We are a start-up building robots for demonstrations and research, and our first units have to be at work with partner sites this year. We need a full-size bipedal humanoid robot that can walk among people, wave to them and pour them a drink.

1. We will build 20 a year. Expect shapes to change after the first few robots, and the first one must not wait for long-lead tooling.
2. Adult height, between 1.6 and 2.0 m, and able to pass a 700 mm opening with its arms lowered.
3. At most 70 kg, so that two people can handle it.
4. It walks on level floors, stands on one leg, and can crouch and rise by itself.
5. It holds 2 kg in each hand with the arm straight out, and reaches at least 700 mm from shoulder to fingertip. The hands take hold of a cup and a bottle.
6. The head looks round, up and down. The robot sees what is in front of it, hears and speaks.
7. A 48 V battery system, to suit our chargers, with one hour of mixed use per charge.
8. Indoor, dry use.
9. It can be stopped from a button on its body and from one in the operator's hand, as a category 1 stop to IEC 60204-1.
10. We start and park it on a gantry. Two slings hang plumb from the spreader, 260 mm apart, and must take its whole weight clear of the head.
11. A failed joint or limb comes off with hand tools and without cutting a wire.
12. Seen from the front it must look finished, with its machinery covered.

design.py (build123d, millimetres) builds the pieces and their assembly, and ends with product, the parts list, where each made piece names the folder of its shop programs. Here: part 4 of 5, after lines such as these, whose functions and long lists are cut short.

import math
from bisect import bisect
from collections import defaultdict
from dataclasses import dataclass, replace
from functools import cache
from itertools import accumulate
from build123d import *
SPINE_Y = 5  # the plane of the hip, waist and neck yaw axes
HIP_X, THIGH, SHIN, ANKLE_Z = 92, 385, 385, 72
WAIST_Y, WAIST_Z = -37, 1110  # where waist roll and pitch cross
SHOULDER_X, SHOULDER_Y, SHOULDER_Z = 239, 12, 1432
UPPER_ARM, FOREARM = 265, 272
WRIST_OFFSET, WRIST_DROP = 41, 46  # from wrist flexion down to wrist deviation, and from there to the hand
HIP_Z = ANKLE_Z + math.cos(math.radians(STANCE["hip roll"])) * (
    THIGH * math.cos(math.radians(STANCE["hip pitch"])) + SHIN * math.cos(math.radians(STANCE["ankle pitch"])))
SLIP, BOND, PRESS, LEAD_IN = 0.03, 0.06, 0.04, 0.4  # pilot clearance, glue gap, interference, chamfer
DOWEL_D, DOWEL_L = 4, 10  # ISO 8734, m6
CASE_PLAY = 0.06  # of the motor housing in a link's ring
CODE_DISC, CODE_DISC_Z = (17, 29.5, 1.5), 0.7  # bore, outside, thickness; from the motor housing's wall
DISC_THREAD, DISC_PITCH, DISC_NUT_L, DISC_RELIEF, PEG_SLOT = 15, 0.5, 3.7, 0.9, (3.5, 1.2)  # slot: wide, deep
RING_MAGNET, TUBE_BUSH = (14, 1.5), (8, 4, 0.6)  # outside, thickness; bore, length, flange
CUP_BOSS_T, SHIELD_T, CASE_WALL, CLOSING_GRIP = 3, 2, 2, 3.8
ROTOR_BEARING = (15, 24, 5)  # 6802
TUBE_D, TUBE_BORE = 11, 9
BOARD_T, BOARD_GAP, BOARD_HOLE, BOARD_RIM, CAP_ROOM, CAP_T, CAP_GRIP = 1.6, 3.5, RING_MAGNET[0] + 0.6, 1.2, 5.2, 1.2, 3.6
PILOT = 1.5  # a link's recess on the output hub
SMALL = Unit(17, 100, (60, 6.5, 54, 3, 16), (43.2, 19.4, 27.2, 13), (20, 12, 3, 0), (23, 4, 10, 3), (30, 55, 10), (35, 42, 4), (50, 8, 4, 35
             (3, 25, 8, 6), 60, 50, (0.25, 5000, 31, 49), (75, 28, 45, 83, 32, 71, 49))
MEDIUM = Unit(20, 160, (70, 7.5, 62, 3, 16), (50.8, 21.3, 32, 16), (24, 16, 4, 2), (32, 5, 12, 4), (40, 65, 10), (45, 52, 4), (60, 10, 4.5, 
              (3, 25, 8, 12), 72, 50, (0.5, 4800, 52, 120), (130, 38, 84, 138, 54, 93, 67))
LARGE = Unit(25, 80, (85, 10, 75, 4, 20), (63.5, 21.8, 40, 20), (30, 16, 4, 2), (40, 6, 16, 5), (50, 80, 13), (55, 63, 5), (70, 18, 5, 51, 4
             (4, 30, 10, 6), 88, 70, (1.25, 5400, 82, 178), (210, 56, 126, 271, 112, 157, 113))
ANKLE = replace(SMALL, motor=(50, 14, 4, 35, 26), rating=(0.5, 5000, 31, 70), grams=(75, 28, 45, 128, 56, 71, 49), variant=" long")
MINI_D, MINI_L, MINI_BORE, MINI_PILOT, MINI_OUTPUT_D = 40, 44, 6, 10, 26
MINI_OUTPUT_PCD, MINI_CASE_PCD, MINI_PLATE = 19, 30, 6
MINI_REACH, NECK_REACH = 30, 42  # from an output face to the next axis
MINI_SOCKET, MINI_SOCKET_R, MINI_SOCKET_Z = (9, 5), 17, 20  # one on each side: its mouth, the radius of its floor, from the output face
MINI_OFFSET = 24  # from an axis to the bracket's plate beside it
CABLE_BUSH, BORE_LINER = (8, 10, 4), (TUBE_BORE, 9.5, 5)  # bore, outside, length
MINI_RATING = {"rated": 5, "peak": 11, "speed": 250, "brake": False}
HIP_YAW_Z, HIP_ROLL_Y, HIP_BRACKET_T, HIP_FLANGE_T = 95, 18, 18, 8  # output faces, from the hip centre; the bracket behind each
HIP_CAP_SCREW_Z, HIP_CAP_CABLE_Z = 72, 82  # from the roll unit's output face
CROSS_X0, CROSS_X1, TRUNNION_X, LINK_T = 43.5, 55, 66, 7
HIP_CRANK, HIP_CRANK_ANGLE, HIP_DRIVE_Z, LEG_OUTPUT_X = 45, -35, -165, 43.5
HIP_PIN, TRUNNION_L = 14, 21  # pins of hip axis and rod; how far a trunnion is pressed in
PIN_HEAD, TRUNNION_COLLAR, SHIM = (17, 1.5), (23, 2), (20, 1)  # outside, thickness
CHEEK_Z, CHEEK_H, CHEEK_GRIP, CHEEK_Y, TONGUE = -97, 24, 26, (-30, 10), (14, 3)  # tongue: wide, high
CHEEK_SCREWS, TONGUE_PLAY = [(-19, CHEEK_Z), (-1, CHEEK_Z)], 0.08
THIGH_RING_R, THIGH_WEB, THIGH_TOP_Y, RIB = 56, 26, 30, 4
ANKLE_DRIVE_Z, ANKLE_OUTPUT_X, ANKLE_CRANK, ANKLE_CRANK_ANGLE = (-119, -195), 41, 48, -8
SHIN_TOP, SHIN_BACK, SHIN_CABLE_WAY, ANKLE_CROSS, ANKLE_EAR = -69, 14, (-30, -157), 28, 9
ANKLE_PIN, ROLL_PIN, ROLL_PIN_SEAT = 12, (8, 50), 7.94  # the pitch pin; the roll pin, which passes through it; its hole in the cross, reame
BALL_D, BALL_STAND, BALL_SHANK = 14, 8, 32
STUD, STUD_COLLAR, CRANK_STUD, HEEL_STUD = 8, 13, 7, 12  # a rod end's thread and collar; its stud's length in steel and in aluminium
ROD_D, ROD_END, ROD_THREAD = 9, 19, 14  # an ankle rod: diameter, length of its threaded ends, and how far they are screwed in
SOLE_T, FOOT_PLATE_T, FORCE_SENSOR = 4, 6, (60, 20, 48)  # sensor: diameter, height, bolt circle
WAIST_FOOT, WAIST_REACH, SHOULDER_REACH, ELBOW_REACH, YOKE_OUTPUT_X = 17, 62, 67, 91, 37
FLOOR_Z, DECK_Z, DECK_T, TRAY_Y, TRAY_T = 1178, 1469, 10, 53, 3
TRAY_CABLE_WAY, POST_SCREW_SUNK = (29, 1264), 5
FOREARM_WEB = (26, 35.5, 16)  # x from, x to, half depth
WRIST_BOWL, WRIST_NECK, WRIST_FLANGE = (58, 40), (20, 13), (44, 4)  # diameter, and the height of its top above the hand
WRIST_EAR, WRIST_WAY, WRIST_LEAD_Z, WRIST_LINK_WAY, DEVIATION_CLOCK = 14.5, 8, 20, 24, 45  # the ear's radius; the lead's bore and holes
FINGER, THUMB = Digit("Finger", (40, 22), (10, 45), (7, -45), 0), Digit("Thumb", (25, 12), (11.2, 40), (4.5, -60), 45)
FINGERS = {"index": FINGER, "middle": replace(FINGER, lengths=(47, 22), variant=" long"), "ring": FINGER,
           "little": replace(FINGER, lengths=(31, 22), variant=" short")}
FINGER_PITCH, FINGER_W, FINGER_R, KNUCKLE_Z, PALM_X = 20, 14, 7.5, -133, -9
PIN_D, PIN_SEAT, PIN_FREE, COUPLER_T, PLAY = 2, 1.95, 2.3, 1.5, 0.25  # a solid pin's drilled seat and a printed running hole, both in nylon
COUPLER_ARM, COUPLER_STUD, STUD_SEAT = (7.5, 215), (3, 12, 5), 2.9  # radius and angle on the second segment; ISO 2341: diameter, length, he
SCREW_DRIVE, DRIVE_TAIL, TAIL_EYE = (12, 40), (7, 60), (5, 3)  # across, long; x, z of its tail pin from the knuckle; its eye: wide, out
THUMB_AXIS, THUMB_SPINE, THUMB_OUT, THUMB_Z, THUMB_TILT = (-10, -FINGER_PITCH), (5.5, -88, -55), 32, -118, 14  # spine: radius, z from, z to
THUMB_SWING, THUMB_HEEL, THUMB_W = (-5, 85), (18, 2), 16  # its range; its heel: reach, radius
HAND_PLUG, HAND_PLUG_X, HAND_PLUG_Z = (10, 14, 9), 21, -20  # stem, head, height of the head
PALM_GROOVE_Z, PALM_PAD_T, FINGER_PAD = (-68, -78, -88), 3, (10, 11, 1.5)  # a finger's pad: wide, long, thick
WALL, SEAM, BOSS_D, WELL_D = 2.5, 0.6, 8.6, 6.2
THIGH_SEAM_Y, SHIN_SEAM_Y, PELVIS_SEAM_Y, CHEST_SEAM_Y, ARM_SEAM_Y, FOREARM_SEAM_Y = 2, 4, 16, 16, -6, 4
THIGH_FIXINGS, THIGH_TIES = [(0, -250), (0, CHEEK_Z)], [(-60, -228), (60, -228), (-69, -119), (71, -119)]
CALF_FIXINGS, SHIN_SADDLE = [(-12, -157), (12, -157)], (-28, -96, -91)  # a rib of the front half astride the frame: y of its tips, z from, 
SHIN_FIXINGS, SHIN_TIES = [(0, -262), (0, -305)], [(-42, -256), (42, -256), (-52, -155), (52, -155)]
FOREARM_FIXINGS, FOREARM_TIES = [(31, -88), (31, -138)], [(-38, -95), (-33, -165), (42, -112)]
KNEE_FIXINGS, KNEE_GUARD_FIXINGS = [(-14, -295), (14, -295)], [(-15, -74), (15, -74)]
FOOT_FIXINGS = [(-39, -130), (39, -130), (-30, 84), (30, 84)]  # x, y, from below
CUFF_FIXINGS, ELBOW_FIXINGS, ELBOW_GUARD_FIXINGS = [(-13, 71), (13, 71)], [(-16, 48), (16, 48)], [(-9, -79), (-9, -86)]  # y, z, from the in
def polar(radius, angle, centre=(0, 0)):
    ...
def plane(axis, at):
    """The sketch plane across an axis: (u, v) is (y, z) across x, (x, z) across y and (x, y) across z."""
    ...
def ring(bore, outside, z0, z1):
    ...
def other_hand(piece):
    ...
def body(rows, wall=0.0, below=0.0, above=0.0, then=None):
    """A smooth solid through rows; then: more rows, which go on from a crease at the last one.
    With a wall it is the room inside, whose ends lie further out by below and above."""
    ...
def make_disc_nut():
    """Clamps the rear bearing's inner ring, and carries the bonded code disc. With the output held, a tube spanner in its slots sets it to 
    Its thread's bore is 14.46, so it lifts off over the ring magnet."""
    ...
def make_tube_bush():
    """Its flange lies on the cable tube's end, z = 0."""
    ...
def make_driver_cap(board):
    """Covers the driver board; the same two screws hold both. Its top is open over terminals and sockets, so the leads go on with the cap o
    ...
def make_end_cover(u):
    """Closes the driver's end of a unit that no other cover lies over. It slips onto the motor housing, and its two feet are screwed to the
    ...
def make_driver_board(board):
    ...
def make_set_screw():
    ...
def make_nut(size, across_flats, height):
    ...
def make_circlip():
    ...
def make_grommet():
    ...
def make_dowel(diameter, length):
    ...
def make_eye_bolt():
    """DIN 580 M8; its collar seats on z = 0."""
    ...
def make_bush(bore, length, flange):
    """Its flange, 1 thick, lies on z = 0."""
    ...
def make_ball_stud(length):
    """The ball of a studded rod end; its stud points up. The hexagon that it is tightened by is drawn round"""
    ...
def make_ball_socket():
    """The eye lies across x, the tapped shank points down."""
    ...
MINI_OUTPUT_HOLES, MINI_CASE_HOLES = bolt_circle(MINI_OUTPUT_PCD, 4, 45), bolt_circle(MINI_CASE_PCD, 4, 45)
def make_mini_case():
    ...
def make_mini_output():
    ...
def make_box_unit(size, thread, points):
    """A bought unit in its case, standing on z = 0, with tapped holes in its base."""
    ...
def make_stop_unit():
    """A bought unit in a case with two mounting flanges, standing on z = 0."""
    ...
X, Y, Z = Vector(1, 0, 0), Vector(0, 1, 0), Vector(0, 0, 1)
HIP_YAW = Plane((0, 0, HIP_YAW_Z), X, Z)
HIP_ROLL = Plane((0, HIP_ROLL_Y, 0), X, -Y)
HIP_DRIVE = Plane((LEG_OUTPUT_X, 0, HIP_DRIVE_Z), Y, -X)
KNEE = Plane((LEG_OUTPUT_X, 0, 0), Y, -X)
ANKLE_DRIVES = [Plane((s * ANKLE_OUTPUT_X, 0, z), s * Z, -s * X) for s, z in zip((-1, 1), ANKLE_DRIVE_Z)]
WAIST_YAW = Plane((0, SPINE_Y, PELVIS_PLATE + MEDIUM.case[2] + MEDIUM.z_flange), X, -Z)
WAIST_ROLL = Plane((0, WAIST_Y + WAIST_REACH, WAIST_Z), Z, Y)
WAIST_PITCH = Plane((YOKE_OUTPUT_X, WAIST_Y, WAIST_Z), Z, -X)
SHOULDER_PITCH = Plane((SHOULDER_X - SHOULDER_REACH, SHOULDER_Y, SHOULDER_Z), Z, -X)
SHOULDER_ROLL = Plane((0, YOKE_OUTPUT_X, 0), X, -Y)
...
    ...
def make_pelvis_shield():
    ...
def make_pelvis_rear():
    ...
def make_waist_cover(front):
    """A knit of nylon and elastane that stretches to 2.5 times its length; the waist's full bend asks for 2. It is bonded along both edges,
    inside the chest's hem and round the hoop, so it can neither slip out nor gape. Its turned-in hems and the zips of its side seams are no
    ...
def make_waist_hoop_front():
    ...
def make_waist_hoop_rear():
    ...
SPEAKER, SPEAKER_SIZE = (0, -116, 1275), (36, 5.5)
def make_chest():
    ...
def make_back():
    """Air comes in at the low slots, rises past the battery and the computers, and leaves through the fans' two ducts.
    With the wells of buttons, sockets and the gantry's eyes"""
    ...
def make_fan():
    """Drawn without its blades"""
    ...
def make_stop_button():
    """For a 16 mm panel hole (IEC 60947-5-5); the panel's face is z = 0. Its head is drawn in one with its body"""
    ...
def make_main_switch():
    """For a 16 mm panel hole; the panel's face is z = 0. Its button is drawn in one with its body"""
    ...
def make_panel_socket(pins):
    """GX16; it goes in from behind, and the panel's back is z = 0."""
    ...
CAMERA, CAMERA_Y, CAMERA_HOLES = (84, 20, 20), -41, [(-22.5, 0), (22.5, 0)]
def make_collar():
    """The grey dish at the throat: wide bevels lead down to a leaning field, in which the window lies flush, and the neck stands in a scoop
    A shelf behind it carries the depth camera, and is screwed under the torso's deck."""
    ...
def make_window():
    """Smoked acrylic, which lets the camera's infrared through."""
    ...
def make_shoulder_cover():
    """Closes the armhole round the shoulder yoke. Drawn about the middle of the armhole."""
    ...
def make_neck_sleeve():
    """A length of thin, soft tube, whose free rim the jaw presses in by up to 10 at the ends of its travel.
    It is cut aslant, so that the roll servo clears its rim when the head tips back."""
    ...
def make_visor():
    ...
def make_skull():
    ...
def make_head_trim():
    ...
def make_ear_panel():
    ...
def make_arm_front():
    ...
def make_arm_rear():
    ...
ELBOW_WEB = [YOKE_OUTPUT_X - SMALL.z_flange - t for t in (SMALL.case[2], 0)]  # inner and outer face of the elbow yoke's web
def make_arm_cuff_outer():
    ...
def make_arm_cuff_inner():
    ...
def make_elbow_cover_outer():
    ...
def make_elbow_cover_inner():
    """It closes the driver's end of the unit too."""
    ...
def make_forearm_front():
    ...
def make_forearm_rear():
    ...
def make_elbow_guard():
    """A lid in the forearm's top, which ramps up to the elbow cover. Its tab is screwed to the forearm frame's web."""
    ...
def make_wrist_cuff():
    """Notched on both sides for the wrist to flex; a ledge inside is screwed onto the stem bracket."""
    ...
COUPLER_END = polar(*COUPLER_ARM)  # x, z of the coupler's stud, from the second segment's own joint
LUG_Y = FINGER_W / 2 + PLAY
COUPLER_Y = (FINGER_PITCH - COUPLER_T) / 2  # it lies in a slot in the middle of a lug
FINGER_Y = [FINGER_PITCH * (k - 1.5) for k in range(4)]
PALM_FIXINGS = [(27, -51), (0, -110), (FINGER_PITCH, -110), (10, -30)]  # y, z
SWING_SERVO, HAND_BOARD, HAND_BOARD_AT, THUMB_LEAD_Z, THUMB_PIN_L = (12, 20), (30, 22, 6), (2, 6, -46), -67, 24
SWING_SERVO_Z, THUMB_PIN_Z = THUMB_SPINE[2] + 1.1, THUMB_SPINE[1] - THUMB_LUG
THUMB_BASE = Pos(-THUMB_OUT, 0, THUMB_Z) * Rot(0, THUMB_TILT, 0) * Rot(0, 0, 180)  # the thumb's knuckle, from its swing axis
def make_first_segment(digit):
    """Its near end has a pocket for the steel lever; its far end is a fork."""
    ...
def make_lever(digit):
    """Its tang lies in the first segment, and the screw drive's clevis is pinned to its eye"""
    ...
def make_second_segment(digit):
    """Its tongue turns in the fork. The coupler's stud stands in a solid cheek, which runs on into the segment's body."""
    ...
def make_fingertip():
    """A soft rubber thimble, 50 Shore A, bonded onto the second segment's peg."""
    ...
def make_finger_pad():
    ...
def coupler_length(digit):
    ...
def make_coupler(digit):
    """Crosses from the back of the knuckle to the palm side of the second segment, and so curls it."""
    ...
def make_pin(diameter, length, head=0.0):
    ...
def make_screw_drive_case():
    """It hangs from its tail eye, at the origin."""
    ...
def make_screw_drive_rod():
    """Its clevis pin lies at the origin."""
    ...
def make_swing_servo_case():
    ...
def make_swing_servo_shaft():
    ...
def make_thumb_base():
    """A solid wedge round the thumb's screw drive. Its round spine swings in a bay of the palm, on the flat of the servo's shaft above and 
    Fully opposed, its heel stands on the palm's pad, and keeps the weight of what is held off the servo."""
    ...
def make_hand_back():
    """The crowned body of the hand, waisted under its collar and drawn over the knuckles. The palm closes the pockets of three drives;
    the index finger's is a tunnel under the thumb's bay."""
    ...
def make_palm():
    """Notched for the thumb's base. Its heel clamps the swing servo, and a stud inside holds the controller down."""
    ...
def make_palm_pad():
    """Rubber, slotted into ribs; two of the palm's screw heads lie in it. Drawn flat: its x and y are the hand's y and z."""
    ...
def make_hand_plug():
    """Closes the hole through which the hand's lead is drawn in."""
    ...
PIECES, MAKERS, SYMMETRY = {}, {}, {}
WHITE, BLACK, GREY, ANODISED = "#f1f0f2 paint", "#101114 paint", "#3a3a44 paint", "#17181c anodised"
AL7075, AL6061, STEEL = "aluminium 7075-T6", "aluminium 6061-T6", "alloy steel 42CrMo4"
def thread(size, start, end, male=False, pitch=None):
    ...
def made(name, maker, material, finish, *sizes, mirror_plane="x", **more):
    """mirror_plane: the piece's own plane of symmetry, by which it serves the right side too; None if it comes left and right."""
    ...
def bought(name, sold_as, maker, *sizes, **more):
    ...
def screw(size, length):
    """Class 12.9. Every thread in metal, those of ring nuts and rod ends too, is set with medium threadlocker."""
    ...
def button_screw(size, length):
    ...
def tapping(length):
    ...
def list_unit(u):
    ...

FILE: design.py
def list_pieces():
    """Bushes, seals, dowels and spring pins are sold oversize for their seats; they are drawn at their nominal size"""
    steel, hardened = {"material": "steel", "finish": "bright steel"}, {"material": "hardened steel, 60 HRC", "finish": "ground steel"}
    for u in (ANKLE, SMALL, MEDIUM, LARGE):
        list_unit(u)
        made(f"Driver board {u.board}", make_driver_board, "FR4", "green", u.board)
        made(f"Driver cap {u.board}", make_driver_cap, "PA12", "black plastic", u.board)
    bought("Rotor bearing inner", "BEARING 6802", ring, ROTOR_BEARING[0], 17.9, 0, ROTOR_BEARING[2])
    bought("Rotor bearing outer", "BEARING 6802", ring, 18.3, ROTOR_BEARING[1], 0, ROTOR_BEARING[2])
    # The wave washer is drawn as a plain ring of its working height
    bought("Wave washer", "wave washer 20 x 23.5, free height 1.5", ring, 20, 23.5, 0, 0.8, grams=0.3, material="spring steel", finish="steel", flexible=True)
    bought("Motor encoder magnet", "magnetic nonius code disc {1} x {0} x {2}, 32 and 31 pole pairs".format(*CODE_DISC), ring, *CODE_DISC[:2], 0, CODE_DISC[2],
           grams=4, material="steel with a ferrite layer", finish="blackened steel")
    made("Disc nut", make_disc_nut, "brass C360", "brass", threads=[thread(DISC_THREAD, (0, 0, 0), (0, 0, DISC_NUT_L), False, DISC_PITCH)])
    bought("Output encoder magnet", "diametric ring magnet {} x 11 x {}, N42SH".format(*RING_MAGNET), ring, TUBE_D + BOND, RING_MAGNET[0], -RING_MAGNET[1], 0,
           grams=0.7, material="neodymium", finish="nickel")
    bought("Tube bush", "nylon shoulder sleeve 9 x 8 x 4, shoulder 11", make_tube_bush, grams=0.08, material="nylon", finish="black plastic")
    bought("Circlip", "shaft circlip DIN 471 14 x 1, groove 13.4 x 1.1", make_circlip, grams=0.65, material="spring steel", finish="blackened steel")
    bought("Dowel", f"hardened dowel pin {DOWEL_D} m6 x {DOWEL_L}, steel, ISO 8734", make_dowel, DOWEL_D, DOWEL_L, grams=1, **hardened)
    mini = "strain wave servo actuator 40 x 44, hollow, 100 to 1, 5 N m, 48 V, with encoders, CAN driver, side sockets and an onward lead through its output"
    bought("Servo case", mini, make_mini_case, grams=165, material="aluminium", finish=ANODISED, threads=[thread(3, (*p, MINI_L), (*p, MINI_L - 6.5)) for p in MINI_CASE_HOLES])
    bought("Servo output", mini, make_mini_output, grams=35, threads=[thread(3, (*p, 0), (*p, 6.5)) for p in MINI_OUTPUT_HOLES], **steel)

    for name, maker, mirror_plane in [
            ("Pelvis frame", make_pelvis_frame, "x"), ("Hip bracket", make_hip_bracket, "x"), ("Hip cross", make_hip_cross, None),
            ("Hip cheek", make_hip_cheek, None), ("Hip crank", make_hip_crank, "x"),
            ("Thigh frame", make_thigh_frame, None), ("Shin frame", make_shin_frame, None),
            ("Ankle mount", make_ankle_mount, "x"), ("Waist bracket", make_waist_bracket, "x"), ("Waist yoke", make_waist_yoke, "y"),
            ("Torso post", make_torso_post, "x"), ("Shoulder yoke", make_shoulder_yoke, "y"), ("Elbow yoke", make_elbow_yoke, "y"),
            ("Upper arm frame", make_upper_arm_frame, "x"), ("Forearm frame", make_forearm_frame, None), ("Eye block", make_eye_block, "y")]:
        made(name, maker, AL7075, ANODISED, mirror_plane=mirror_plane)
    for name, maker, mirror_plane in [
            ("Hip cap", make_hip_cap, "x"), ("Torso floor", make_torso_floor, "x"), ("Torso side", make_torso_side, "x"), ("Torso deck", make_torso_deck, "x"),
            ("Neck post", make_neck_post, "x"), ("Neck stem", make_neck_stem, "y"), ("Wrist stem", make_wrist_stem, "y"),
            ("Wrap bracket", make_wrap_bracket, "y"), ("Wrist link", make_wrist_link, None), ("Wrist yoke", make_wrist_yoke, "y")]:
        made(name, maker, AL6061, ANODISED, mirror_plane=mirror_plane)
    for name, maker in [("Hip rod", make_hip_rod), ("Hip pin", make_hip_pin), ("Hip trunnion", make_hip_trunnion), ("Ankle crank", make_ankle_crank),
                        ("Ankle cross", make_ankle_cross), ("Ankle pin", make_ankle_pin), ("Ankle roll pin", make_ankle_roll_pin)]:
        made(name, maker, STEEL, "blackened steel")
    for name, z in zip(("Long ankle rod", "Short ankle rod"), ANKLE_DRIVE_Z):
        made(name, make_ankle_rod, "stainless steel 304", "steel", z)
    made("Foot plate", make_foot_plate, AL7075, "aluminium")
    made("Sole", make_sole, "rubber", "black rubber")
    made("Tray", make_tray, "aluminium 5052-H32", "aluminium")
    made("Power board", make_power_board, "FR4", "green")
    made("Window", make_window, "acrylic", "black plastic")
    made("Neck sleeve", make_neck_sleeve, "rubber EPDM", "black rubber")
    made("Waist cover front", make_waist_cover, "fabric", "black fabric", True)
    made("Waist cover rear", make_waist_cover, "fabric", "black fabric", False)
    for name, maker, mirror_plane in [
            ("Thigh front", make_thigh_front, None), ("Thigh rear", make_thigh_rear, None), ("Shin front", make_shin_front, None),
            ("Shin rear", make_shin_rear, None), ("Foot cover", make_foot_cover, "x"), ("Pelvis shield", make_pelvis_shield, "x"),
            ("Pelvis rear", make_pelvis_rear, "x"), ("Chest", make_chest, "x"), ("Back", make_back, "x"), ("Head trim", make_head_trim, None),
            ("Ear panel", make_ear_panel, None), ("Arm front", make_arm_front, None), ("Arm rear", make_arm_rear, None),
            ("Arm cuff outer", make_arm_cuff_outer, None), ("Arm cuff inner", make_arm_cuff_inner, None), ("Forearm front", make_forearm_front, None),
            ("Forearm rear", make_forearm_rear, None), ("Wrist cuff", make_wrist_cuff, None), ("Hand back", make_hand_back, None)]:
        made(name, maker, "PA12", WHITE, mirror_plane=mirror_plane)
    for name, maker, finish, mirror_plane in [
            ("Visor", make_visor, BLACK, "x"), ("Skull", make_skull, BLACK, "x"), ("Collar", make_collar, "#c4c1c6 paint", "x"),
            ("Shoulder cover", make_shoulder_cover, BLACK, "y"), ("Knee cap", make_knee_cap, BLACK, None),
            ("Elbow cover outer", make_elbow_cover_outer, BLACK, None), ("Elbow cover inner", make_elbow_cover_inner, BLACK, None),
            ("Knee panel", make_knee_panel, GREY, "x"), ("Knee guard", make_knee_guard, BLACK, None), ("Elbow guard", make_elbow_guard, BLACK, None),
            ("Instep", make_instep, BLACK, "x"), ("Waist hoop front", make_waist_hoop_front, "black plastic", "x"),
            ("Waist hoop rear", make_waist_hoop_rear, "black plastic", "x"),
            ("Palm", make_palm, WHITE, None), ("Thumb base", make_thumb_base, GREY, None)]:
        made(name, maker, "PA12", finish, mirror_plane=mirror_plane)
    made("Knee end cover", make_end_cover, "PA12", BLACK, LARGE)
    for digit in (FINGER, THUMB):
        made(f"{digit.name} lever", make_lever, "stainless steel 304", "steel", digit, mirror_plane="z")
        made(f"{digit.name} second segment", make_second_segment, "PA12", "white plastic", digit, mirror_plane=None)
    for digit in (*FINGERS.values(), THUMB):
        made(f"{digit.name} first segment{digit.variant}", make_first_segment, "PA12", "white plastic", digit, mirror_plane=None)
        made(f"{digit.name} coupler{digit.variant}", make_coupler, "stainless steel 304", "steel", digit)
    for name, maker, mirror_plane in (("Fingertip", make_fingertip, "y"), ("Finger pad", make_finger_pad, "x"), ("Palm pad", make_palm_pad, "z")):
        made(name, maker, "rubber NBR", "black rubber", mirror_plane=mirror_plane)

    for name, bore, long, flange in (("Hip bush", HIP_PIN, LINK_T + 1, 22), ("Ankle pitch bush", ANKLE_PIN, 7, 20), ("Ankle bush", ROLL_PIN[0], 9.5, 15)):
        bought(name, f"PTFE-lined flange bush ISO 3547, {bore} x {bore + 2} x {long}, flange {flange}", make_bush, bore, long, flange, grams=round(flange / 6),
               material="mild steel strip with sintered bronze and PTFE lining", finish="tin-plated steel")
    bought("Shim ring", "shim ring {} x {} x {}, steel, DIN 988".format(HIP_PIN, *SHIM), ring, HIP_PIN + 0.1, SHIM[0], -SHIM[1], 0, grams=1.2, **steel)
    for name, length in (("Rod end", CRANK_STUD), ("Heel rod end", HEEL_STUD)):
        sold_as = f"studded ball rod end M{STUD}, hardened stud {length} long"
        bought(name, sold_as, make_ball_socket, grams=24, threads=[thread(STUD, (0, 0, -BALL_SHANK), (0, 0, 1 + ROD_THREAD - BALL_SHANK))], **steel)
        bought(f"{name} ball", sold_as, make_ball_stud, length, grams=17, threads=[thread(STUD, (0, 0, BALL_STAND), (0, 0, BALL_STAND + length), True)], **steel)
    bought("Eye bolt", "eye bolt DIN580 M8, 140 kg, steel C15E, zinc-plated", make_eye_bolt, grams=47, material="forged steel C15E", finish="zinc steel",
           threads=[thread(8, (0, 0, -13), (0, 0, 0), True)])
    bought("Set screw", "ISO4026 M5x10", make_set_screw, finish="blackened steel")
    rubber = {"material": "rubber", "finish": "black rubber"}
    bought("Cable bush", "rubber cable bush {1} x {0} x {2}".format(*CABLE_BUSH), ring, *CABLE_BUSH[:2], 0, CABLE_BUSH[2], grams=0.15, **rubber)
    bought("Bore liner", "nylon sleeve {1} x {0} x {2}".format(*BORE_LINER), ring, *BORE_LINER[:2], 0, BORE_LINER[2], grams=0.05, material="nylon", finish="black plastic")
    bought("Grommet", "rubber grommet for a 12 mm hole, 12 x 8, 3 mm panel", make_grommet, grams=1, flexible=True, **rubber)
    bought("Force sensor", "six-axis force sensor 60 x 20, 2 kN, 150 N m, 48 V, CAN", make_force_sensor, grams=150, material="aluminium", finish=ANODISED,
           threads=[thread(5, (*p, 0), (*p, FORCE_SENSOR[1])) for p in SENSOR_HOLES])
    bought("Standoff", f"STANDOFF M3x{TRAY_T + STANDOFF_H}", make_standoff)
    for name, sold_as, grams, (size, screws, points, *_) in [
            ("Battery", "lithium-ion pack 13S3P of 60 A 21700 cells, 48 V 15 Ah, 110 A, 180 A for 5 s, in an aluminium case, with protection board, thermistor, "
                        "125 A fuse, a second output fused 5 A, a switch input and a charging input that is dead unless it charges", 3400, (BATTERY, 5, BATTERY_HOLES)),
            ("Motion computer", "fanless real-time computer 12 V 15 W, six CAN FD ports", 420, TRAY_UNITS["Motion computer"]),
            ("Vision computer", "embedded GPU computer 12 V 25 W, with heat sink and its own fan", 520, TRAY_UNITS["Vision computer"]),
            ("Contactor", "DC contactor 135 A, 12 V coil, with a mirror contact", 190, TRAY_UNITS["Contactor"]),
            ("Converter", "isolated DC converter 48 V to 12 V 150 W", 160, (SIDE_UNIT, 3, SIDE_UNIT_HOLES)),
            ("Braking resistor", "wirewound braking resistor 4.7 ohm, 2 kJ a pulse, in an aluminium case", 120, (SIDE_UNIT, 3, SIDE_UNIT_HOLES)),
            ("Inertial unit", "inertial measurement unit, six axes, USB", 30, TRAY_UNITS["Inertial unit"]),
            ("Depth camera", "stereo depth camera, USB 5 V 3 W", 60, (CAMERA, 3, CAMERA_HOLES))]:
        bought(name, sold_as, make_box_unit, size, screws, points, grams=grams, material="aluminium", finish=GREY,
               threads=[thread(screws, (*p, 0), (*p, 2.5 * screws)) for p in points])
    for name, sold_as in (("Safety relay", "safety relay module 12 V, two channels, feedback loop, two instant and two off-delayed contacts of 6 A (15 A inrush), flanged case"),
                          ("Stop receiver", "radio emergency stop receiver 12 V, two contacts, flanged case, paired with its hand-held button")):
        bought(name, sold_as, make_stop_unit, grams=70, material="ABS", finish="black plastic")
    bought("Fan", "fan 40 x 10, 12 V 1 W", make_fan, grams=14, material="PBT", finish="black plastic")
    bought("Stop button", "emergency stop 16 mm, 30 mm head, twist release, 2 NC", make_stop_button, grams=25, material="PA6", finish="red plastic",
           threads=[thread(16, (0, 0, 0), (0, 0, -10), True, 1)])
    bought("Main switch", "latching flush push switch for a 16 mm hole, 3 A", make_main_switch, grams=16, material="stainless steel 304", finish="stainless steel",
           threads=[thread(16, (0, 0, 0), (0, 0, -15), True, 1)])
    for name, pins, amps in (("Charge socket", 2, 7), ("Service socket", 4, 5)):
        bought(name, f"GX16 panel socket, {pins} pins, 125 V, {amps} A", make_panel_socket, pins, grams=12, material="zinc alloy", finish="nickel",
               threads=[thread(16, (0, 0, 0), (0, 0, -11.5), True, 1)])
    bought("Panel nut", "thin panel nut M16x1, hexagon 19, 2.5 thick, brass", make_nut, 16, 19, 2.5, grams=2.6, material="brass", finish="nickel",
           threads=[thread(16, (0, 0, 0), (0, 0, 2.5), False, 1)])
    bought("Speaker", "round speaker 36 x 5.5, 8 ohm 0.5 W", make_pin, *SPEAKER_SIZE, grams=8, material="steel", finish="black plastic")
    bought("Microphones", "four-microphone voice module 40 mm, CAN", make_pin, 40, 5, grams=8, material="ABS", finish="black plastic")
    drive, swing = "micro linear servo actuator with tail eye and clevis, 16 mm stroke, 100 N, 150 N stall, self-locking screw, 12 V", "micro gear servo 12 x 12 x 20, 0.3 N m, 12 V"
    bought("Screw drive case", drive, make_screw_drive_case, grams=20, material="aluminium", finish=ANODISED)
    bought("Screw drive rod", drive, make_screw_drive_rod, grams=4, **steel)
    bought("Swing servo case", swing, make_swing_servo_case, grams=12, material="aluminium", finish=ANODISED)
    bought("Swing servo shaft", swing, make_swing_servo_shaft, grams=2, **steel)
    bought("Hand controller", "six-channel servo bus module, CAN, 48 V to 12 V, each channel limited to 1.5 A", make_box_unit, HAND_BOARD, 2.5, [(0, 0)], grams=8, material="ABS", finish="green")
    for name, length in (("Knuckle pin", 40), ("Thumb pin", THUMB_PIN_L), ("Thumb tail pin", THUMB_W), ("Clevis pin", 6)):  # levers and tail eyes turn on them, with 0.09 of play
        bought(name, f"hardened dowel pin {PIN_D} m6 x {length}, steel, DIN 6325", make_dowel, PIN_D, length, grams=length / 40, **hardened)
    for name, length in (("Finger pin", 14), ("Coupler pin", 5)):  # they spring out to grip a printed hole
        bought(name, f"coiled spring pin ISO 8750 {PIN_D} x {length}", make_pin, PIN_D, length, grams=length / 50, material="spring steel", finish="steel")
    bought("Coupler stud", "headed pin ISO 2341 A {} x {}, steel".format(*COUPLER_STUD), make_pin, *COUPLER_STUD, grams=0.8, **steel)
    bought("Hand plug", "rubber blanking plug for a {} mm hole, head {} x {}".format(*HAND_PLUG), make_hand_plug, grams=2, **rubber)


# ================================================================ links, joints and order of assembly
PLACES, BODIES = defaultdict(list), defaultdict(list)
JOINS, JOINTS, LOOPS, COUPLES, DRIVES, CABLES, TOOLS, SLINGS = [], [], [], [], [], [], [], []
SIDES = {1: "left", -1: "right"}
HERE = Location()


def located(at):
    return at.location if isinstance(at, Plane) else at


def rounded(vector):
    return [round(v, 12) + 0.0 for v in vector]


@dataclass
class Link:
    """A body with a frame to measure from. Frames are those of the left side; side -1 mirrors all that comes out."""
    body: str
    frame: Location
    side: int = 0

    def at(self, local):
        return Link(self.body, self.frame * located(local), self.side)

    def on(self, other):
        return Link(other.body, self.frame, self.side)

    def named(self, name):
        return f"{SIDES[self.side]} {name}" if self.side else name

    def point(self, local=(0, 0, 0)):
        x, y, z = (self.frame * Pos(local)).position
        return Vector((self.side or 1) * x, y, z)

    def way(self, local):
        return self.point(local) - self.point()

    def joint(self, name, body, axis, limits=None, angle=0.0, kind="hinge"):
        """The next link, on a joint at this frame's origin. Limits count from the straight pose; angle is how it stands."""
        JOINTS.append({"name": self.named(name), "type": kind, "on": self.body, "moves": self.named(body), "at": rounded(self.point()),
                       "axis": rounded(self.way(axis) * (1 if kind == "slide" else self.side or 1)),
                       **({"range": [round(v - angle, 2) for v in limits]} if limits else {})})
        return Link(self.named(body), self.frame * (Pos(axis * angle) if kind == "slide" else Location((0, 0, 0), axis, angle)), self.side)

    def loop(self, other, axis, **more):
        LOOPS.append({"between": [self.body, other.body], "at": rounded(self.point()), "axis": rounded(self.way(axis)), **more})

    def carry(self, piece, other_hand=False):
        """Places a copy of the piece at this frame, and gives its name."""
        place = Plane(self.point(), self.way(X) * (self.side or 1), self.way(Z)).location * Rot(-TILT.get(piece, 0), 0, 0)
        if SYMMETRY[piece] is None:
            piece += " " + SIDES[(self.side or 1) * (-1 if other_hand else 1)]
        elif self.side < 0:
            place *= {"x": HERE, "y": Rot(0, 0, 180), "z": Rot(0, 180, 0)}[SYMMETRY[piece]]
        PLACES[piece].append(place)
        BODIES[self.body].append(f"{piece}-{len(PLACES[piece])}")
        return BODIES[self.body][-1]


class Bench:
    """The steps that build the robot, or a group of it that is built aside."""

    def __init__(self, name=""):
        self.name, self.steps = name, []

    def step(self, copies, link=None, way=None, travel=120):
        """way: where the copies come from, or a list of straight moves from their place outward."""
        self.steps.append({"put": copies})
        if isinstance(way, list):
            self.steps[-1]["path"] = [rounded(link.way(move)) for move in way]
        elif way:
            self.steps[-1] |= {"from": rounded(link.way(way)), "travel": travel}

    def fit(self, piece, link, way=None, travel=120, other_hand=False, **joins):
        copy = link.carry(piece, other_hand)
        self.step([copy], link, way, travel)
        JOINS.extend([copy, other, how] for how, other in joins.items())
        return copy

    def screws(self, piece, link, axis, points, at, way=1, travel=50):
        """Screws at points of the sketch plane across an axis; their heads bear at `at`, and face along the axis or against it."""
        face = plane(axis, at)
        out = (plane(axis, at + 1).origin - face.origin) * way
        copies = [link.at(Plane(face.from_local_coords(p), face.x_dir, out)).carry(piece) for p in points]
        self.step(copies, link, out, travel)
        return copies

    def dowels(self, holder, link, axis, points, at, way=1):
        """Dowels pressed halfway into a face of the holder."""
        JOINS.extend([copy, holder, "press"] for copy in self.screws("Dowel", link, axis, points, at - way * DOWEL_L / 2, way, DOWEL_L))

    def bring(self, group, link, way, travel=150):
        self.steps.append({"group": group.name, "steps": group.steps})
        self.step([f"@{group.name}"], link, way, travel)


def build_unit(name, u, case, output, clock=0):
    """Builds a joint unit aside. case and output are the two links, each at the unit's own frame; clock turns the case in its ring."""
    case = case.at(Rot(0, 0, clock))
    n, m, bench, up = u.size, u.motor_name, Bench(case.named(f"{name} unit")), lambda link, z: link.at(Pos(0, 0, z))
    rotor = case.joint(f"{name} rotor", f"{name} rotor", Z)

    def ball_bearing(on, z, way):
        rings = [up(rotor, z).carry("Rotor bearing inner"), up(case, z).carry("Rotor bearing outer")]
        on.step(rings, case, way)
        JOINS.append([rings[0], shaft, "press"])
        return rings[1]

    bench.fit(f"Gear housing {n}", case)
    bench.step([case.carry(f"Output bearing outer {n}"), output.carry(f"Output bearing inner {n}")], case, -Z)
    nut = bench.fit(f"Bearing nut {n}", case, -Z)
    bench.fit(f"Lip seal {n}", case, -Z, press=nut)
    hub = bench.fit(f"Output hub {n}", output, -Z)
    bench.dowels(hub, output, "z", u.dowels, 0, -1)
    bench.fit(f"Hub nut {n}", up(output, u.z_ring), Z)
    cup = bench.fit(f"Flexspline {n}", output, Z)
    bench.fit(f"Clamp ring {n}", up(output, u.z_cup + CUP_BOSS_T), Z)
    bench.screws(screw(u.output[1], u.boss[1]), output, "z", u.boss_holes, u.z_cup + CUP_BOSS_T + u.boss[2])
    tube = bench.fit(f"Cable tube {m}", output, Z, glue=hub)
    bench.fit(f"Circular spline {n}", case, Z)
    spindle = Bench(case.named(f"{name} spindle"))
    shaft = spindle.fit(f"Rotor shaft {m}", rotor)
    magnets = spindle.fit(f"Rotor {m}", rotor, Z, glue=shaft)
    rear_ring = ball_bearing(spindle, u.z_rear_bearing, Z)
    fixed_ring = ball_bearing(spindle, u.z_shield + 1, -Z)
    spindle.fit(f"End shield {n}", up(case, u.z_shield), -Z, glue=fixed_ring)
    wave = spindle.fit(f"Wave generator {n}", rotor, -Z, press=shaft)
    spindle.fit("Circlip", up(rotor, u.z_spline - 1), -Z, 10, snap=shaft)
    bench.bring(spindle, case, Z)
    bench.screws(screw(*u.spline[3:]), case, "z", u.spline_holes, u.z_shield + SHIELD_T)
    bench.fit("Wave washer", up(case, u.z_disc_nut), Z)
    motor = Bench(case.named(f"{name} motor"))
    housing = motor.fit(f"Motor housing {m}", case)
    stator = motor.fit(f"Stator {m}", case, -Z, glue=housing)
    bench.bring(motor, case, Z)
    JOINS.append([rear_ring, housing, "glue"])
    bench.screws(screw(2, 12), case, "z", u.closing_holes, u.z_split + CLOSING_GRIP)
    carrier = bench.fit("Disc nut", up(rotor, u.z_disc_nut), Z)
    bench.fit("Motor encoder magnet", up(rotor, u.z_wall + CODE_DISC_Z), Z, glue=carrier)
    bench.fit("Output encoder magnet", up(output, u.z_tube), Z, glue=tube)
    bench.fit("Tube bush", up(output, u.z_tube), Z, glue=tube)
    bench.fit(f"Driver board {u.board}", up(case, u.z_board), Z)
    bench.fit(f"Driver cap {u.board}", up(case, u.z_board + BOARD_T), Z)
    bench.screws(screw(2.5, 10), case, "z", u.board_holes, u.z_board + BOARD_T + CAP_GRIP)
    wire_unit(u, case)
    bench.u, bench.case, bench.output = u, case, output

    joint = next(j for j in JOINTS if {j["on"], j["moves"]} == {case.body, output.body})
    sense = round(Vector(joint["axis"]).dot(case.way(Z))) * (case.side or 1) * (1 if joint["on"] == case.body else -1)
    COUPLES.append({"follows": case.named(f"{name} rotor"), "drive": joint["name"], "ratio": -u.ratio * sense, "between": [wave, cup], "unit": True})
    DRIVES.append({"joint": joint["name"], "by": [stator, magnets], "rated": u.rated, "peak": u.rating[3], "speed": round(6 * u.rating[1] / u.ratio), "brake": False})
    return bench


def seat_unit(bench, unit, room=2):
    """Puts a unit into its link's ring, and screws it there."""
    u = unit.u
    bench.bring(unit, unit.case, -Z, 110)
    bench.screws(screw(*u.case[:2]), unit.case, "z", u.case_holes, u.z_flange + u.case[2], travel=u.case[1] + room)


def cover_unit(bench, unit, piece):
    """Closes a unit's driver end, once its leads are on."""
    u, seat = unit.u, unit.case.at(Rot(0, 0, 180))
    bench.fit(piece, seat, Z)
    bench.screws(screw(3, 8), seat, "z", u.cover_holes, u.z_flange + u.case[2] + WALL)


def screw_output(bench, unit):
    u = unit.u
    bench.screws(screw(*u.output[1:3]), unit.output, "z", u.output_holes, -u.output[3], -1)


def line_bore(bench, unit, piece, depth=None):
    """Lines the mouth of the bore where the bus leaves a unit through that piece"""
    holder = next(copy for copy in BODIES[unit.output.body] if copy.startswith(piece))
    bench.fit("Bore liner", unit.output.at(Pos(0, 0, -(depth or unit.u.plate))), -Z, 6, glue=holder)


def seat_servo(bench, name, case, output):
    """Screws a miniature servo by its back onto the piece that is there."""
    parts = [case.carry("Servo case"), output.carry("Servo output")]
    bench.step(parts, case, -Z, 60)
    bench.screws(screw(3, 8), case, "z", MINI_CASE_HOLES, MINI_L + 2.8, travel=12)
    DRIVES.append({"joint": case.named(name), "by": parts, **MINI_RATING})


def screw_servo(bench, output, bracket):
    """Screws a bracket to a miniature servo's output, and lines the hole that the lead twists in."""
    bench.screws(screw(3, 8), output, "z", MINI_OUTPUT_HOLES, -2.8, -1, 12)
    bench.fit("Cable bush", output.at(Pos(0, 0, -MINI_PLATE)), -Z, 5, press=bracket)


def close_cover(bench, link, halves, seam_y, fixings, ties):
    bench.fit(halves[1], link, Y)
    for points, y in fixings:
        bench.screws(screw(3, 8), link, "y", points, y + WALL, travel=90)
    bench.fit(halves[0], link, -Y)
    bench.screws(tapping(9.5), link, "y", ties, seam_y + 2 + WALL, travel=90)


def build_foot(foot, rods):
    mount = Bench(foot.named("ankle mount"))
    ears = mount.fit("Ankle mount", foot)
    for way in (Y, -Y):
        mount.fit("Ankle bush", foot.at(Plane(way * ANKLE_CROSS / 2, X, way)), -Z, 12, press=ears)
    for rod, s in rods:
        mount.bring(rod, foot, s * X, 30)
    bench = Bench(foot.named("foot"))
    plate = bench.fit("Foot plate", foot.at(Pos(0, 0, SOLE_T - ANKLE_Z)))
    bench.fit("Force sensor", foot.at(Pos(0, 0, FOOT_Z)), Z)
    bench.screws(button_screw(5, 12), foot, "z", SENSOR_HOLES, SOLE_T - ANKLE_Z, -1)
    cover = bench.fit("Foot cover", foot, Z)
    bench.screws(tapping(13), foot, "z", FOOT_FIXINGS, SOLE_T - ANKLE_Z, -1)
    bench.fit("Sole", foot.at(Pos(0, 0, -ANKLE_Z)), -Z, glue=plate)
    bench.fit("Instep", foot, Z, glue=cover)
    bench.bring(mount, foot, Z)
    bench.screws(screw(5, 16), foot, "z", SENSOR_HOLES, FOOT_Z + FORCE_SENSOR[1] + 8)
    return bench

def build_shin(robot, shin, knee, stance):
    cross = shin.at(Pos(0, 0, -SHIN)).joint("ankle pitch", "ankle cross", X, (-39, 39), stance["ankle pitch"])
    foot = cross.joint("ankle roll", "foot", Y, (-15, 15), stance["ankle roll"])
    bench, rods, units = Bench(shin.named("shin")), [], []
    frame = bench.fit("Shin frame", shin)
    for s, word, rod_piece, seat, z in zip((-1, 1), ("inner", "outer"), ("Long ankle rod", "Short ankle rod"), ANKLE_DRIVES, ANKLE_DRIVE_Z):
        heel = (shin.frame.inverse() * foot.frame * Pos(s * ROD_X, *HEEL)).position
        reach = math.sqrt((SHIN + z) ** 2 - (heel.X - s * ROD_X) ** 2)
        angle = meeting((0, z), ANKLE_CRANK, (heel.Y, heel.Z), reach)
        crank = shin.at(Pos(0, 0, z)).joint(f"ankle {word} crank", f"ankle {word} crank", X, None, angle)
        units.append(build_unit(f"ankle {word}", ANKLE, shin.at(seat), crank.at(Pos(0, 0, -z) * seat.location)))
        # A differential: the two units add up, to 62 N m in pitch (140 peak) or 41 in roll. Each is listed under one axis with its own figures
        DRIVES[-1].update(zip(("joint", "with")[::-s], (shin.named("ankle pitch"), shin.named("ankle roll"))))
        seat_unit(bench, units[-1])
        ball = Vector(s * ROD_X, *polar(ANKLE_CRANK, angle, (0, z)))
        along = (ball - heel).normalized()
        rod = shin.on(crank).at(Plane(ball, X - along * along.X, along)).joint(f"ankle {word} rod", f"ankle {word} rod", X, kind="ball")
        JOINTS[-1]["range"] = {"tilt": [-8, 8], "lean": [-8, 8], "turn": [-60, 60]}
        lower, group = rod.at(Pos(0, 0, -SHIN - z)), Bench(shin.named(f"ankle {word} rod"))
        lower.loop(foot, X, type="ball")
        group.fit(rod_piece, lower.at(Pos(0, 0, BALL_SHANK - ROD_THREAD)))
        group.step([rod.carry("Rod end"), crank.at(Plane((s * ROD_X, ANKLE_CRANK, 0), Y, s * X)).carry("Rod end ball")], rod, Z, 30)
        group.step([lower.at(Rot(180, 0, 0)).carry("Heel rod end"), foot.at(Plane((s * ROD_X, *HEEL), Y, -s * X)).carry("Heel rod end ball")], rod, -Z, 30)
        rods.append((group, s))
        bench.fit("Ankle pitch bush", shin.at(Plane((s * ANKLE_CROSS / 2, 0, -SHIN), Y, s * X)), -Z, 12, press=frame)
    centre = bench.fit("Ankle cross", cross, -Z)
    bench.fit("Ankle pin", cross.at(Rot(0, 90, 0)), Z, 60)
    bench.bring(build_foot(foot, rods), cross, [-20 * Z, -300 * Z.rotate(Axis.X, -stance["ankle pitch"])])
    bench.fit("Ankle roll pin", cross.at(plane("y", ROLL_PIN[1] / 2)), Z, 60, press=centre)
    for unit in units:
        bench.fit("Ankle crank", unit.output, -Z)  # the ball stud is turned into it as it goes on
        screw_output(bench, unit)
    robot.bring(bench, shin, X)
    screw_output(robot, knee)
    line_bore(robot, knee, "Shin frame", LARGE.output[3])
    return foot, units


def meeting(centre, radius, other, reach):
    """The angle about centre at which a crank of that radius meets a rod of length reach from the other point."""
    span = math.dist(centre, other)
    return math.degrees(math.atan2(other[1] - centre[1], other[0] - centre[0]) + math.acos((radius ** 2 + span ** 2 - reach ** 2) / (2 * radius * span)))


def build_leg(robot, covers, side, stance):
    pelvis = Link("pelvis", Pos(HIP_X, SPINE_Y, HIP_Z), side)
    bracket = pelvis.joint("hip yaw", "hip bracket", Z, (-40, 40))
    cross = bracket.joint("hip roll", "hip cross", Y, (-35, 20), stance["hip roll"])
    thigh = cross.joint("hip pitch", "thigh", X, (-100, 30), stance["hip pitch"])
    shin = thigh.at(Pos(0, 0, -THIGH)).joint("knee", "shin", X, (-15, 135), stance["knee"])
    throw = HIP_CRANK_ANGLE - stance["hip pitch"]
    crank = thigh.at(Pos(0, 0, HIP_DRIVE_Z)).joint("hip crank", "hip crank", X, None, throw)
    rod = crank.at(Pos(0, HIP_CRANK, 0)).joint("hip rod", "hip rod", X, None, -throw)
    rod.at(Pos(0, 0, -HIP_DRIVE_Z)).loop(cross, X)

    yaw = build_unit("hip yaw", MEDIUM, pelvis.at(HIP_YAW), bracket.at(HIP_YAW))
    seat_unit(robot, yaw, 60)
    robot.fit("Hip bracket", bracket, -Z)
    robot.screws(screw(5, 16), yaw.output, "z", MEDIUM.output_holes, -HIP_FLANGE_T, -1)
    line_bore(robot, yaw, "Hip bracket", HIP_FLANGE_T)
    roll, hip = build_unit("hip roll", MEDIUM, cross.at(HIP_ROLL), bracket.at(HIP_ROLL), 120), Bench(pelvis.named("hip"))
    arms = hip.fit("Hip cross", cross)
    pins = [hip.fit("Hip pin", cross.at(Plane((CROSS_X0, *HIP_LEVER), Y, X)), -Z, 30, press=arms)]
    for s in (1, -1):
        hip.fit("Hip trunnion", cross.at(Plane((s * TRUNNION_SEAT, 0, 0), Y, s * X)), Z, 30, press=arms)
    seat_unit(hip, roll)
    cap = hip.fit("Hip cap", roll.case, Z)
    hip.screws("Set screw", roll.case, "y", [(0, HIP_CAP_SCREW_Z)], (CASE_PLAY - MEDIUM.case_d) / 2 - 10, -1, 12)
    hip.fit("Cable bush", roll.case.at(Plane((0, MEDIUM.case_d / 2, HIP_CAP_CABLE_Z), X, Y)), Z, 12, press=cap)
    robot.bring(hip, bracket, -Y)
    screw_output(robot, roll)
    line_bore(robot, roll, "Hip bracket", HIP_BRACKET_T - PILOT)

    bench = Bench(pelvis.named("thigh"))
    bench.fit("Thigh frame", thigh)
    pitch = build_unit("hip pitch", LARGE, thigh.at(HIP_DRIVE), crank.at(Plane((LEG_OUTPUT_X, 0, 0), Z, -X)))
    DRIVES[-1]["joint"] = pelvis.named("hip pitch")  # one to one, through the parallelogram
    knee = build_unit("knee", LARGE, thigh.at(Pos(0, 0, -THIGH) * KNEE.location), shin.at(KNEE), 180)
    seat_unit(bench, pitch)
    seat_unit(bench, knee)
    cover_unit(bench, knee, "Knee end cover")
    group = Bench(pelvis.named("hip crank"))
    web = group.fit("Hip crank", pitch.output)
    pins.append(group.fit("Hip pin", crank.at(Plane((CROSS_X0, HIP_CRANK, 0), Y, X)), -Z, 30, press=web))
    bench.bring(group, pitch.output, -Z)
    screw_output(bench, pitch)
    for s, on in ((-1, bench), (1, robot)):
        group = Bench(pelvis.named("outer cheek" if s > 0 else "inner cheek"))
        cheek = group.fit("Hip cheek", thigh, other_hand=s < 0)
        group.fit("Hip bush", thigh.at(Plane((s * TRUNNION_X, 0, 0), Y, s * X)), -Z, 20, press=cheek)
        on.bring(group, thigh, s * X)
        on.screws(screw(10, 45), thigh, "x", CHEEK_SCREWS, s * (THIGH_X + CHEEK_GRIP), s, 70)
        if on is bench:
            robot.bring(bench, thigh, [-(LINK_T + 2) * X, -150 * Z])
    bench = Bench(pelvis.named("hip rod"))
    eyes = bench.fit("Hip rod", rod.at(plane("x", CROSS_X1 + 1)))
    for z in (0, -HIP_DRIVE_Z):
        bench.fit("Hip bush", rod.at(Plane((CROSS_X1, 0, z), Y, X)), -Z, press=eyes)
    robot.bring(bench, rod, X)
    for pin, link, point in zip(pins, (cross, crank), (HIP_LEVER, (HIP_CRANK, 0))):
        robot.fit("Shim ring", link.at(Plane((CLIP_X, *point), Y, X)), Z, 10)
        robot.fit("Circlip", link.at(Plane((CLIP_X, *point), Y, X)), Z, 10, snap=pin)
    foot, ankles = build_shin(robot, shin, knee, stance)

    cap = covers.fit("Knee cap", thigh, -Y)
    covers.screws(screw(3, 8), thigh, "y", KNEE_FIXINGS, -THIGH_WEB - WALL, -1, 70)
    covers.fit("Knee panel", thigh, -Y, glue=cap)
    covers.fit("Knee guard", shin, -Y)
    covers.screws(screw(3, 8), shin, "y", KNEE_GUARD_FIXINGS, -LARGE.hub_r - WALL, -1)
    close_cover(covers, shin, ("Shin front", "Shin rear"), SHIN_SEAM_Y, [(SHIN_FIXINGS, SHIN_BACK), (CALF_FIXINGS, CALF_Y)], SHIN_TIES)
    close_cover(covers, thigh, ("Thigh front", "Thigh rear"), THIGH_SEAM_Y, [(THIGH_FIXINGS[:1], THIGH_WEB), (THIGH_FIXINGS[1:], THIGH_TOP_Y)], THIGH_TIES)
    wire_leg(bracket, cross, thigh, shin, foot, yaw, roll, pitch, knee, *ankles)


def build_digit(bench, base, holder, name, kind, bend, way):
    """base: the link at the knuckle; holder: the copy with the lugs and the drive's pocket; way: the side on which that is open."""
    knuckle, lengths, (x, z) = base.at(Rot(0, -kind.splay, 0)), kind.lengths, polar(*kind.root)
    first = knuckle.joint(name, f"{name} first", Y, (0, 90), bend)
    pivot = knuckle.at(Pos(x, 0, z))
    root = (first.frame.inverse() * pivot.frame).position
    curl = COUPLER_ARM[1] - meeting((0, -lengths[0]), COUPLER_ARM[0], (root.X, root.Z), coupler_length(kind))
    second = first.at(Pos(0, 0, -lengths[0])).joint(f"{name} middle joint", f"{name} second", Y, None, curl)
    stud = second.at(Pos(COUPLER_END[0], 0, COUPLER_END[1]))
    along = (pivot.frame.inverse() * stud.frame).position
    coupler = pivot.joint(f"{name} coupler", f"{name} coupler", Y)
    stud.loop(coupler, Y)
    eye = lambda angle: polar(kind.lever[0], kind.lever[1] - angle)
    span = lambda angle: math.dist(DRIVE_TAIL, eye(angle))
    lean = math.degrees(math.asin((DRIVE_TAIL[0] - eye(bend)[0]) / span(bend)))
    case = base.at(Pos(DRIVE_TAIL[0], 0, DRIVE_TAIL[1])).joint(f"{name} drive tail", f"{name} drive case", Y, None, lean)
    rod = case.joint(f"{name} drive", f"{name} rod", -Z, (span(0), span(90)), span(bend), "slide")
    rod.loop(first, Y)

    bench.fit(f"{kind.name} coupler{kind.variant}", coupler.at(Plane((0, COUPLER_Y, 0), along.cross(Y), Y)), Y, 20)
    bench.fit("Coupler pin", pivot.at(Plane((0, LUG_Y + PLAY, 0), X, Y)), -Z, 6, press=holder)
    digit, parts = Bench(base.named(name)), [case.carry("Screw drive case"), rod.carry("Screw drive rod")]
    fork = digit.fit(f"{kind.name} first segment{kind.variant}", first)
    digit.fit(f"{kind.name} lever", first.at(Plane.XZ), Y, 30, glue=fork)
    digit.step(parts, case, Z, 30)
    digit.fit("Clevis pin", rod.at(Plane((0, -3, 0), X, Y)), -Z, 12, press=parts[1])
    DRIVES.append({"joint": base.named(name), "by": parts, "rated": 0.7, "peak": 1, "speed": 90, "brake": True})
    outer = digit.fit(f"{kind.name} second segment", second, -Z)
    digit.fit("Finger pin", second.on(first).at(Plane((0, -FINGER_W / 2, 0), X, Y)), -Z, press=fork)
    digit.fit("Fingertip", second.at(Pos(0, 0, -lengths[1])), -Z, glue=outer)
    digit.fit("Finger pad", first.at(Plane((-FINGER_R, 0, 18 - lengths[0]), Y, -X)), Z, glue=fork)
    if kind is not THUMB:
        digit.fit("Finger pad", second.at(Plane((-7, 0, FINGER_PAD[1] / 2 + 0.3 - lengths[1]), Y, -X)), Z, glue=outer)
    bench.bring(digit, base, way, 80)
    bench.fit("Coupler stud", stud.at(Plane((0, COUPLER_Y + COUPLER_T + PLAY - COUPLER_STUD[1], 0), X, Y)), Z, 14, press=outer)


def build_hand(hand, stance):
    bench = Bench(hand.named("hand"))
    back = bench.fit("Hand back", hand)
    for (name, kind), y, way in zip(FINGERS.items(), FINGER_Y, (-Z, -X, -X, -X)):
        build_digit(bench, hand.at(Pos(0, y, KNUCKLE_Z)), back, name, kind, stance["finger"], way)
    for way in (Y, -Y):
        for x, z in ((0, 0), DRIVE_TAIL):
            bench.fit("Knuckle pin", hand.at(Plane((x, 0, KNUCKLE_Z + z), X, way).offset(0.1)), Z, press=back)
    bench.fit("Hand plug", hand.at(Plane((HAND_PLUG_X, 0, HAND_PLUG_Z), Y, X)), Z, 12, press=back)
    bench.fit("Hand controller", hand.at(Plane(HAND_BOARD_AT, Y, -X)), Z, glue=back)
    axis = hand.at(Pos(*THUMB_AXIS, 0))
    # Behind the swing servo; with its film of glue it is a little too thick for its gap, and so takes up the play
    bench.fit("Finger pad", axis.at(Plane((SWING_SERVO[0] / 2 + FINGER_PAD[2], 0, SWING_SERVO_Z + SWING_SERVO[1] / 2), Y, -X)), Z, glue=back)
    base = axis.joint("thumb swing", "thumb base", Z, THUMB_SWING, stance["thumb swing"])
    thumb, servo = Bench(hand.named("thumb with its base")), Pos(0, 0, SWING_SERVO_Z)
    holder = thumb.fit("Thumb base", base)
    build_digit(thumb, base.at(THUMB_BASE), holder, "thumb", THUMB, stance["thumb"], X)
    for piece, length, (x, z) in (("Thumb pin", THUMB_PIN_L, (0, 0)), ("Thumb tail pin", THUMB_W, DRIVE_TAIL)):
        thumb.fit(piece, base.at(THUMB_BASE).at(Plane((x, -length / 2, z), X, Y)), Z, press=holder)
    parts = [axis.at(servo).carry("Swing servo case"), base.at(servo).carry("Swing servo shaft")]
    thumb.step(parts, base, Z)
    JOINS.append([parts[1], holder, "glue"])  # the flat and the pocket take the torque
    DRIVES.append({"joint": hand.named("thumb swing"), "by": parts, "rated": 0.3, "peak": 0.6, "speed": 90, "brake": False})
    bench.bring(thumb, hand, -X)
    lower = axis.at(Plane((0, 0, THUMB_PIN_Z + COUPLER_STUD[1] - 1), X, -Z))  # the pin's head stands 1 below the lug, so that a blade can draw it out
    bench.fit("Coupler stud", lower, [COUPLER_STUD[1] * Z, 80 * (Y if stance["thumb swing"] < 45 else -X)], press=back)
    plate = Bench(hand.named("palm"))
    palm = plate.fit("Palm", hand)
    JOINS.append([parts[0], palm, "glue"])  # it clamps the swing servo, and a thin bead of silicone, which tears when the palm is pulled off, keeps that from sliding
    plate.fit("Palm pad", hand.at(plane("x", PALM_X - WALL - PALM_PAD_T / 2)), -Z, glue=palm)
    bench.bring(plate, hand, [-7.5 * X, 120 * Y])
    bench.screws(tapping(9.5), hand, "x", PALM_FIXINGS, PALM_X - WALL, -1)
    wire_hand(hand, base)
    TOOLS.append({"on": palm, "at": rounded(hand.point((-30, 0, -105))), "payload_kg": 2})
    return bench


def build_forearm(forearm, stance):
    face, centre = Pos(0, 0, FOREARM_TWIST_Z), MINI_L - MINI_OFFSET
    stem = forearm.joint("forearm twist", "wrist stem", Z, (-150, 150), stance["forearm twist"])
    wrist = stem.at(Pos(0, 0, WRIST_OFFSET - FOREARM))
    link = wrist.joint("wrist flexion", "wrist link", Y, (-35, 65), stance["wrist flexion"])
    lower = link.at(Pos(0, 0, -WRIST_OFFSET))
    flange = lower.joint("wrist deviation", "hand", X, (-25, 25))
    hand = flange.at(Pos(0, 0, -WRIST_DROP))
    flexion, deviation = Plane((0, -centre, 0), -X, Y), Plane((-centre, 0, 0), Z, X)

    bench = Bench(forearm.named("wrist"))
    twist = [forearm.at(face).carry("Servo case"), stem.at(face).carry("Servo output")]
    bench.step(twist)
    DRIVES.append({"joint": forearm.named("forearm twist"), "by": twist, **MINI_RATING})
    screw_servo(bench, stem.at(face), bench.fit("Wrist stem", stem.at(face * Rot(0, 0, -90)), -Z))
    seat_servo(bench, "wrist flexion", wrist.at(flexion).at(Rot(0, 0, 90)), link.at(flexion))
    bracket = bench.fit("Wrist link", link.at(flexion), -Z)
    screw_servo(bench, link.at(flexion), bracket)
    bench.fit("Cable bush", link.at(flexion).at(Pos(0, -WRIST_LINK_WAY, -MINI_PLATE)), -Z, 5, press=bracket)
    seat_servo(bench, "wrist deviation", lower.at(deviation).at(Rot(0, 0, -DEVIATION_CLOCK)), flange.at(deviation))
    servo_lead(forearm.at(face), stem.at(face), (0, 0, -SERVO_LOOP), (-SOCKET_LOOP, 0, -SERVO_LOOP), (-SOCKET_LOOP, 0, -MINI_REACH), (-MINI_SOCKET_R, 0, -MINI_REACH))
    servo_lead(wrist.at(flexion), link.at(flexion), (0, 0, -SERVO_LOOP), (0, -WRIST_LINK_WAY, -SERVO_LOOP), (0, -WRIST_LINK_WAY, 3),
               (0, *polar(MINI_SOCKET_R, -DEVIATION_CLOCK, (-WRIST_OFFSET, centre))))
    servo_lead(lower.at(deviation), hand, *[(-centre - SERVO_LOOP, 0, z) for z in (WRIST_DROP, WRIST_LEAD_Z)], (0, 0, WRIST_LEAD_Z), (-1, 0, -35), last=True)
    bench.fit("Wrist cuff", stem, Z)
    bench.screws(screw(3, 8), stem, "z", [(y, -x) for x, y in WRIST_CUFF_FIXINGS], FOREARM_TWIST_Z + WALL)
    group = build_hand(hand, stance)
    bracket = group.fit("Wrist yoke", hand, Z)
    group.screws(tapping(13), hand, "z", MINI_CASE_HOLES, WRIST_FLANGE[1], travel=80)
    bench.bring(group, flange, -X)
    screw_servo(bench, flange.at(deviation), bracket)
    whole = Bench(forearm.named("forearm"))
    whole.fit("Forearm frame", forearm)
    whole.bring(bench, forearm, -Z)
    whole.screws(screw(3, 12), forearm.at(face), "z", MINI_CASE_HOLES, MINI_L + MINI_PLATE + 1)
    return whole


def build_arm(robot, covers, torso, stance):
    yoke = torso.at(Pos(SHOULDER_X, SHOULDER_Y, SHOULDER_Z)).joint("shoulder pitch", "shoulder yoke", X, (-170, 160), stance["shoulder pitch"])
    arm = yoke.joint("shoulder roll", "upper arm", Y, (-140, 22), stance["shoulder roll"])
    elbow = arm.at(Pos(0, 0, -UPPER_ARM)).joint("arm twist", "elbow yoke", Z, (-150, 150), stance["arm twist"])
    forearm = elbow.joint("elbow", "forearm", X, (-131, 15), stance["elbow"])

    disc_face = yoke.at(Plane((-SHOULDER_REACH, 0, 0), Y, -X))
    pitch, side = build_unit("shoulder pitch", MEDIUM, torso.at(SHOULDER_PITCH), disc_face.at(YOKE_SEAT)), Bench(torso.named("torso side"))
    side.fit("Torso side", torso.at(Pos(TORSO_X + MEDIUM.case[2] / 2, 0, 0)))
    seat_unit(side, pitch)
    outside = torso.at(Plane((TORSO_X + MEDIUM.case[2], 0, STOP_UNIT_Z), Y, X))
    side.fit("Stop receiver" if torso.side > 0 else "Safety relay", outside, Z)
    side.screws(screw(3, 8), outside, "z", STOP_UNIT_HOLES, STOP_UNIT_FLANGE)
    side.fit("Braking resistor" if torso.side > 0 else "Converter", torso.at(Plane((TORSO_X, SIDE_UNIT_Y, SIDE_UNIT_Z), Y, -X)), Z)
    side.screws(screw(3, 12), torso, "x", SIDE_UNIT_SCREWS, TORSO_X + MEDIUM.case[2])
    side.fit("Eye block", torso.at(Pos(EYE_X, EYE_Y)), X)
    side.screws(screw(6, 20), torso, "x", EYE_SCREWS, TORSO_X, -1)
    robot.bring(side, torso, X)
    robot.screws(screw(5, 16), torso, "x", FLOOR_SCREWS, TORSO_X + MEDIUM.case[2])

    limb = covers
    limb.screws(screw(5, 16), torso, "x", DECK_SCREWS, TORSO_X + MEDIUM.case[2])
    limb.fit("Shoulder cover", torso.at(Pos(0, SHOULDER_Y, 0)), X)
    limb.screws(screw(3, 8), torso, "x", ARMHOLE_FIXINGS, TORSO_X + MEDIUM.case[2] + WALL, travel=90)
    limb.fit("Shoulder yoke", disc_face, -Z)
    screw_output(limb, pitch)
    line_bore(limb, pitch, "Shoulder yoke")
    roll = build_unit("shoulder roll", MEDIUM, disc_face.at(Pos(0, 0, -SHOULDER_REACH) * ELBOW.location), arm.at(SHOULDER_ROLL), 180)
    seat_unit(limb, roll)
    disc_face = elbow.at(Pos(0, 0, ELBOW_REACH))
    twist, upper = build_unit("arm twist", SMALL, arm.at(ARM_TWIST), disc_face.at(YOKE_SEAT), -60), Bench(torso.named("upper arm"))
    upper.fit("Upper arm frame", arm)
    seat_unit(upper, twist)
    upper.fit("Elbow yoke", disc_face, -Z)
    upper.screws(screw(4, 14), twist.output, "z", SMALL.output_holes, -SMALL.plate, -1)
    line_bore(upper, twist, "Elbow yoke")
    bend = build_unit("elbow", SMALL, elbow.at(ELBOW), forearm.at(ELBOW), 180)
    seat_unit(upper, bend)
    upper.fit("Elbow cover outer", elbow, X)
    upper.fit("Arm cuff outer", elbow, X)
    for piece, points in (("Arm cuff inner", CUFF_FIXINGS), ("Elbow cover inner", ELBOW_FIXINGS)):
        upper.fit(piece, elbow, -X)
        upper.screws(tapping(19), elbow, "x", points, ELBOW_WEB[0] - WALL, -1)
    upper.bring(build_forearm(forearm, stance), forearm, X)
    screw_output(upper, bend)
    line_bore(upper, bend, "Forearm frame")
    upper.fit("Elbow guard", forearm, -X)
    upper.screws(screw(3, 8), forearm, "x", ELBOW_GUARD_FIXINGS, FOREARM_WEB[0] - WALL, -1)
    close_cover(upper, forearm, ("Forearm front", "Forearm rear"), FOREARM_SEAM_Y, [(FOREARM_FIXINGS, FOREARM_WEB[2])], FOREARM_TIES)
    limb.bring(upper, arm, Y)
    screw_output(limb, roll)
    line_bore(limb, roll, "Upper arm frame")
    wire_arm(torso, arm, forearm, pitch, roll, twist, bend)
    return arm


def build_waist(first, robot, pelvis):
    """first: the steps before the legs go on."""
    about = lambda link, centre, *joint: link.at(Pos(centre)).joint(*joint).at(Pos(centre).inverse())
    bracket = about(pelvis, WAIST_YAW.origin, "waist yaw", "waist bracket", Z, (-45, 45))
    yoke = about(bracket, (0, WAIST_Y, WAIST_Z), "waist roll", "waist yoke", Y, (-20, 20))
    torso = about(yoke, (0, WAIST_Y, WAIST_Z), "waist pitch", "torso", X, (-20, 20))
    yaw = build_unit("waist yaw", MEDIUM, pelvis.at(WAIST_YAW), bracket.at(WAIST_YAW))
    seat_unit(first, yaw, 60)
    robot.fit("Waist bracket", bracket, Z)
    screw_output(robot, yaw)
    line_bore(robot, yaw, "Waist bracket", WAIST_FOOT)
    disc_face = yoke.at(Plane(WAIST_ROLL.origin, X, Y))
    roll = build_unit("waist roll", MEDIUM, bracket.at(WAIST_ROLL), disc_face.at(YOKE_SEAT))
    seat_unit(robot, roll)
    robot.fit("Waist yoke", disc_face, -Z)
    screw_output(robot, roll)
    pitch = build_unit("waist pitch", LARGE, disc_face.at(Pos(0, 0, -WAIST_REACH) * ELBOW.location), torso.at(WAIST_PITCH), 180)
    seat_unit(robot, pitch)
    post = robot.fit("Torso post", torso, X)
    screw_output(robot, pitch)
    line_bore(robot, pitch, "Torso post")
    robot.dowels(post, torso, "z", POST_DOWELS, FLOOR_Z)
    bench = Bench("torso floor")
    floor = bench.fit("Torso floor", torso)
    for s in (1, -1):
        bench.dowels(floor, torso, "x", FLOOR_DOWELS, s * TORSO_X, s)
    robot.bring(bench, torso, Z)
    robot.screws(button_screw(6, 16), torso, "z", POST_SCREWS, FLOOR_Z + DECK_T - POST_SCREW_SUNK)
    robot.fit("Battery", torso.at(Pos(0, BATTERY_Y, FLOOR_Z + DECK_T)), Z)
    robot.screws(screw(5, 20), torso, "z", [(x, BATTERY_Y + y) for x, y in BATTERY_HOLES], FLOOR_Z, -1)
    wire_waist(bracket, yoke, torso, yaw, roll, pitch)
    return bracket, torso
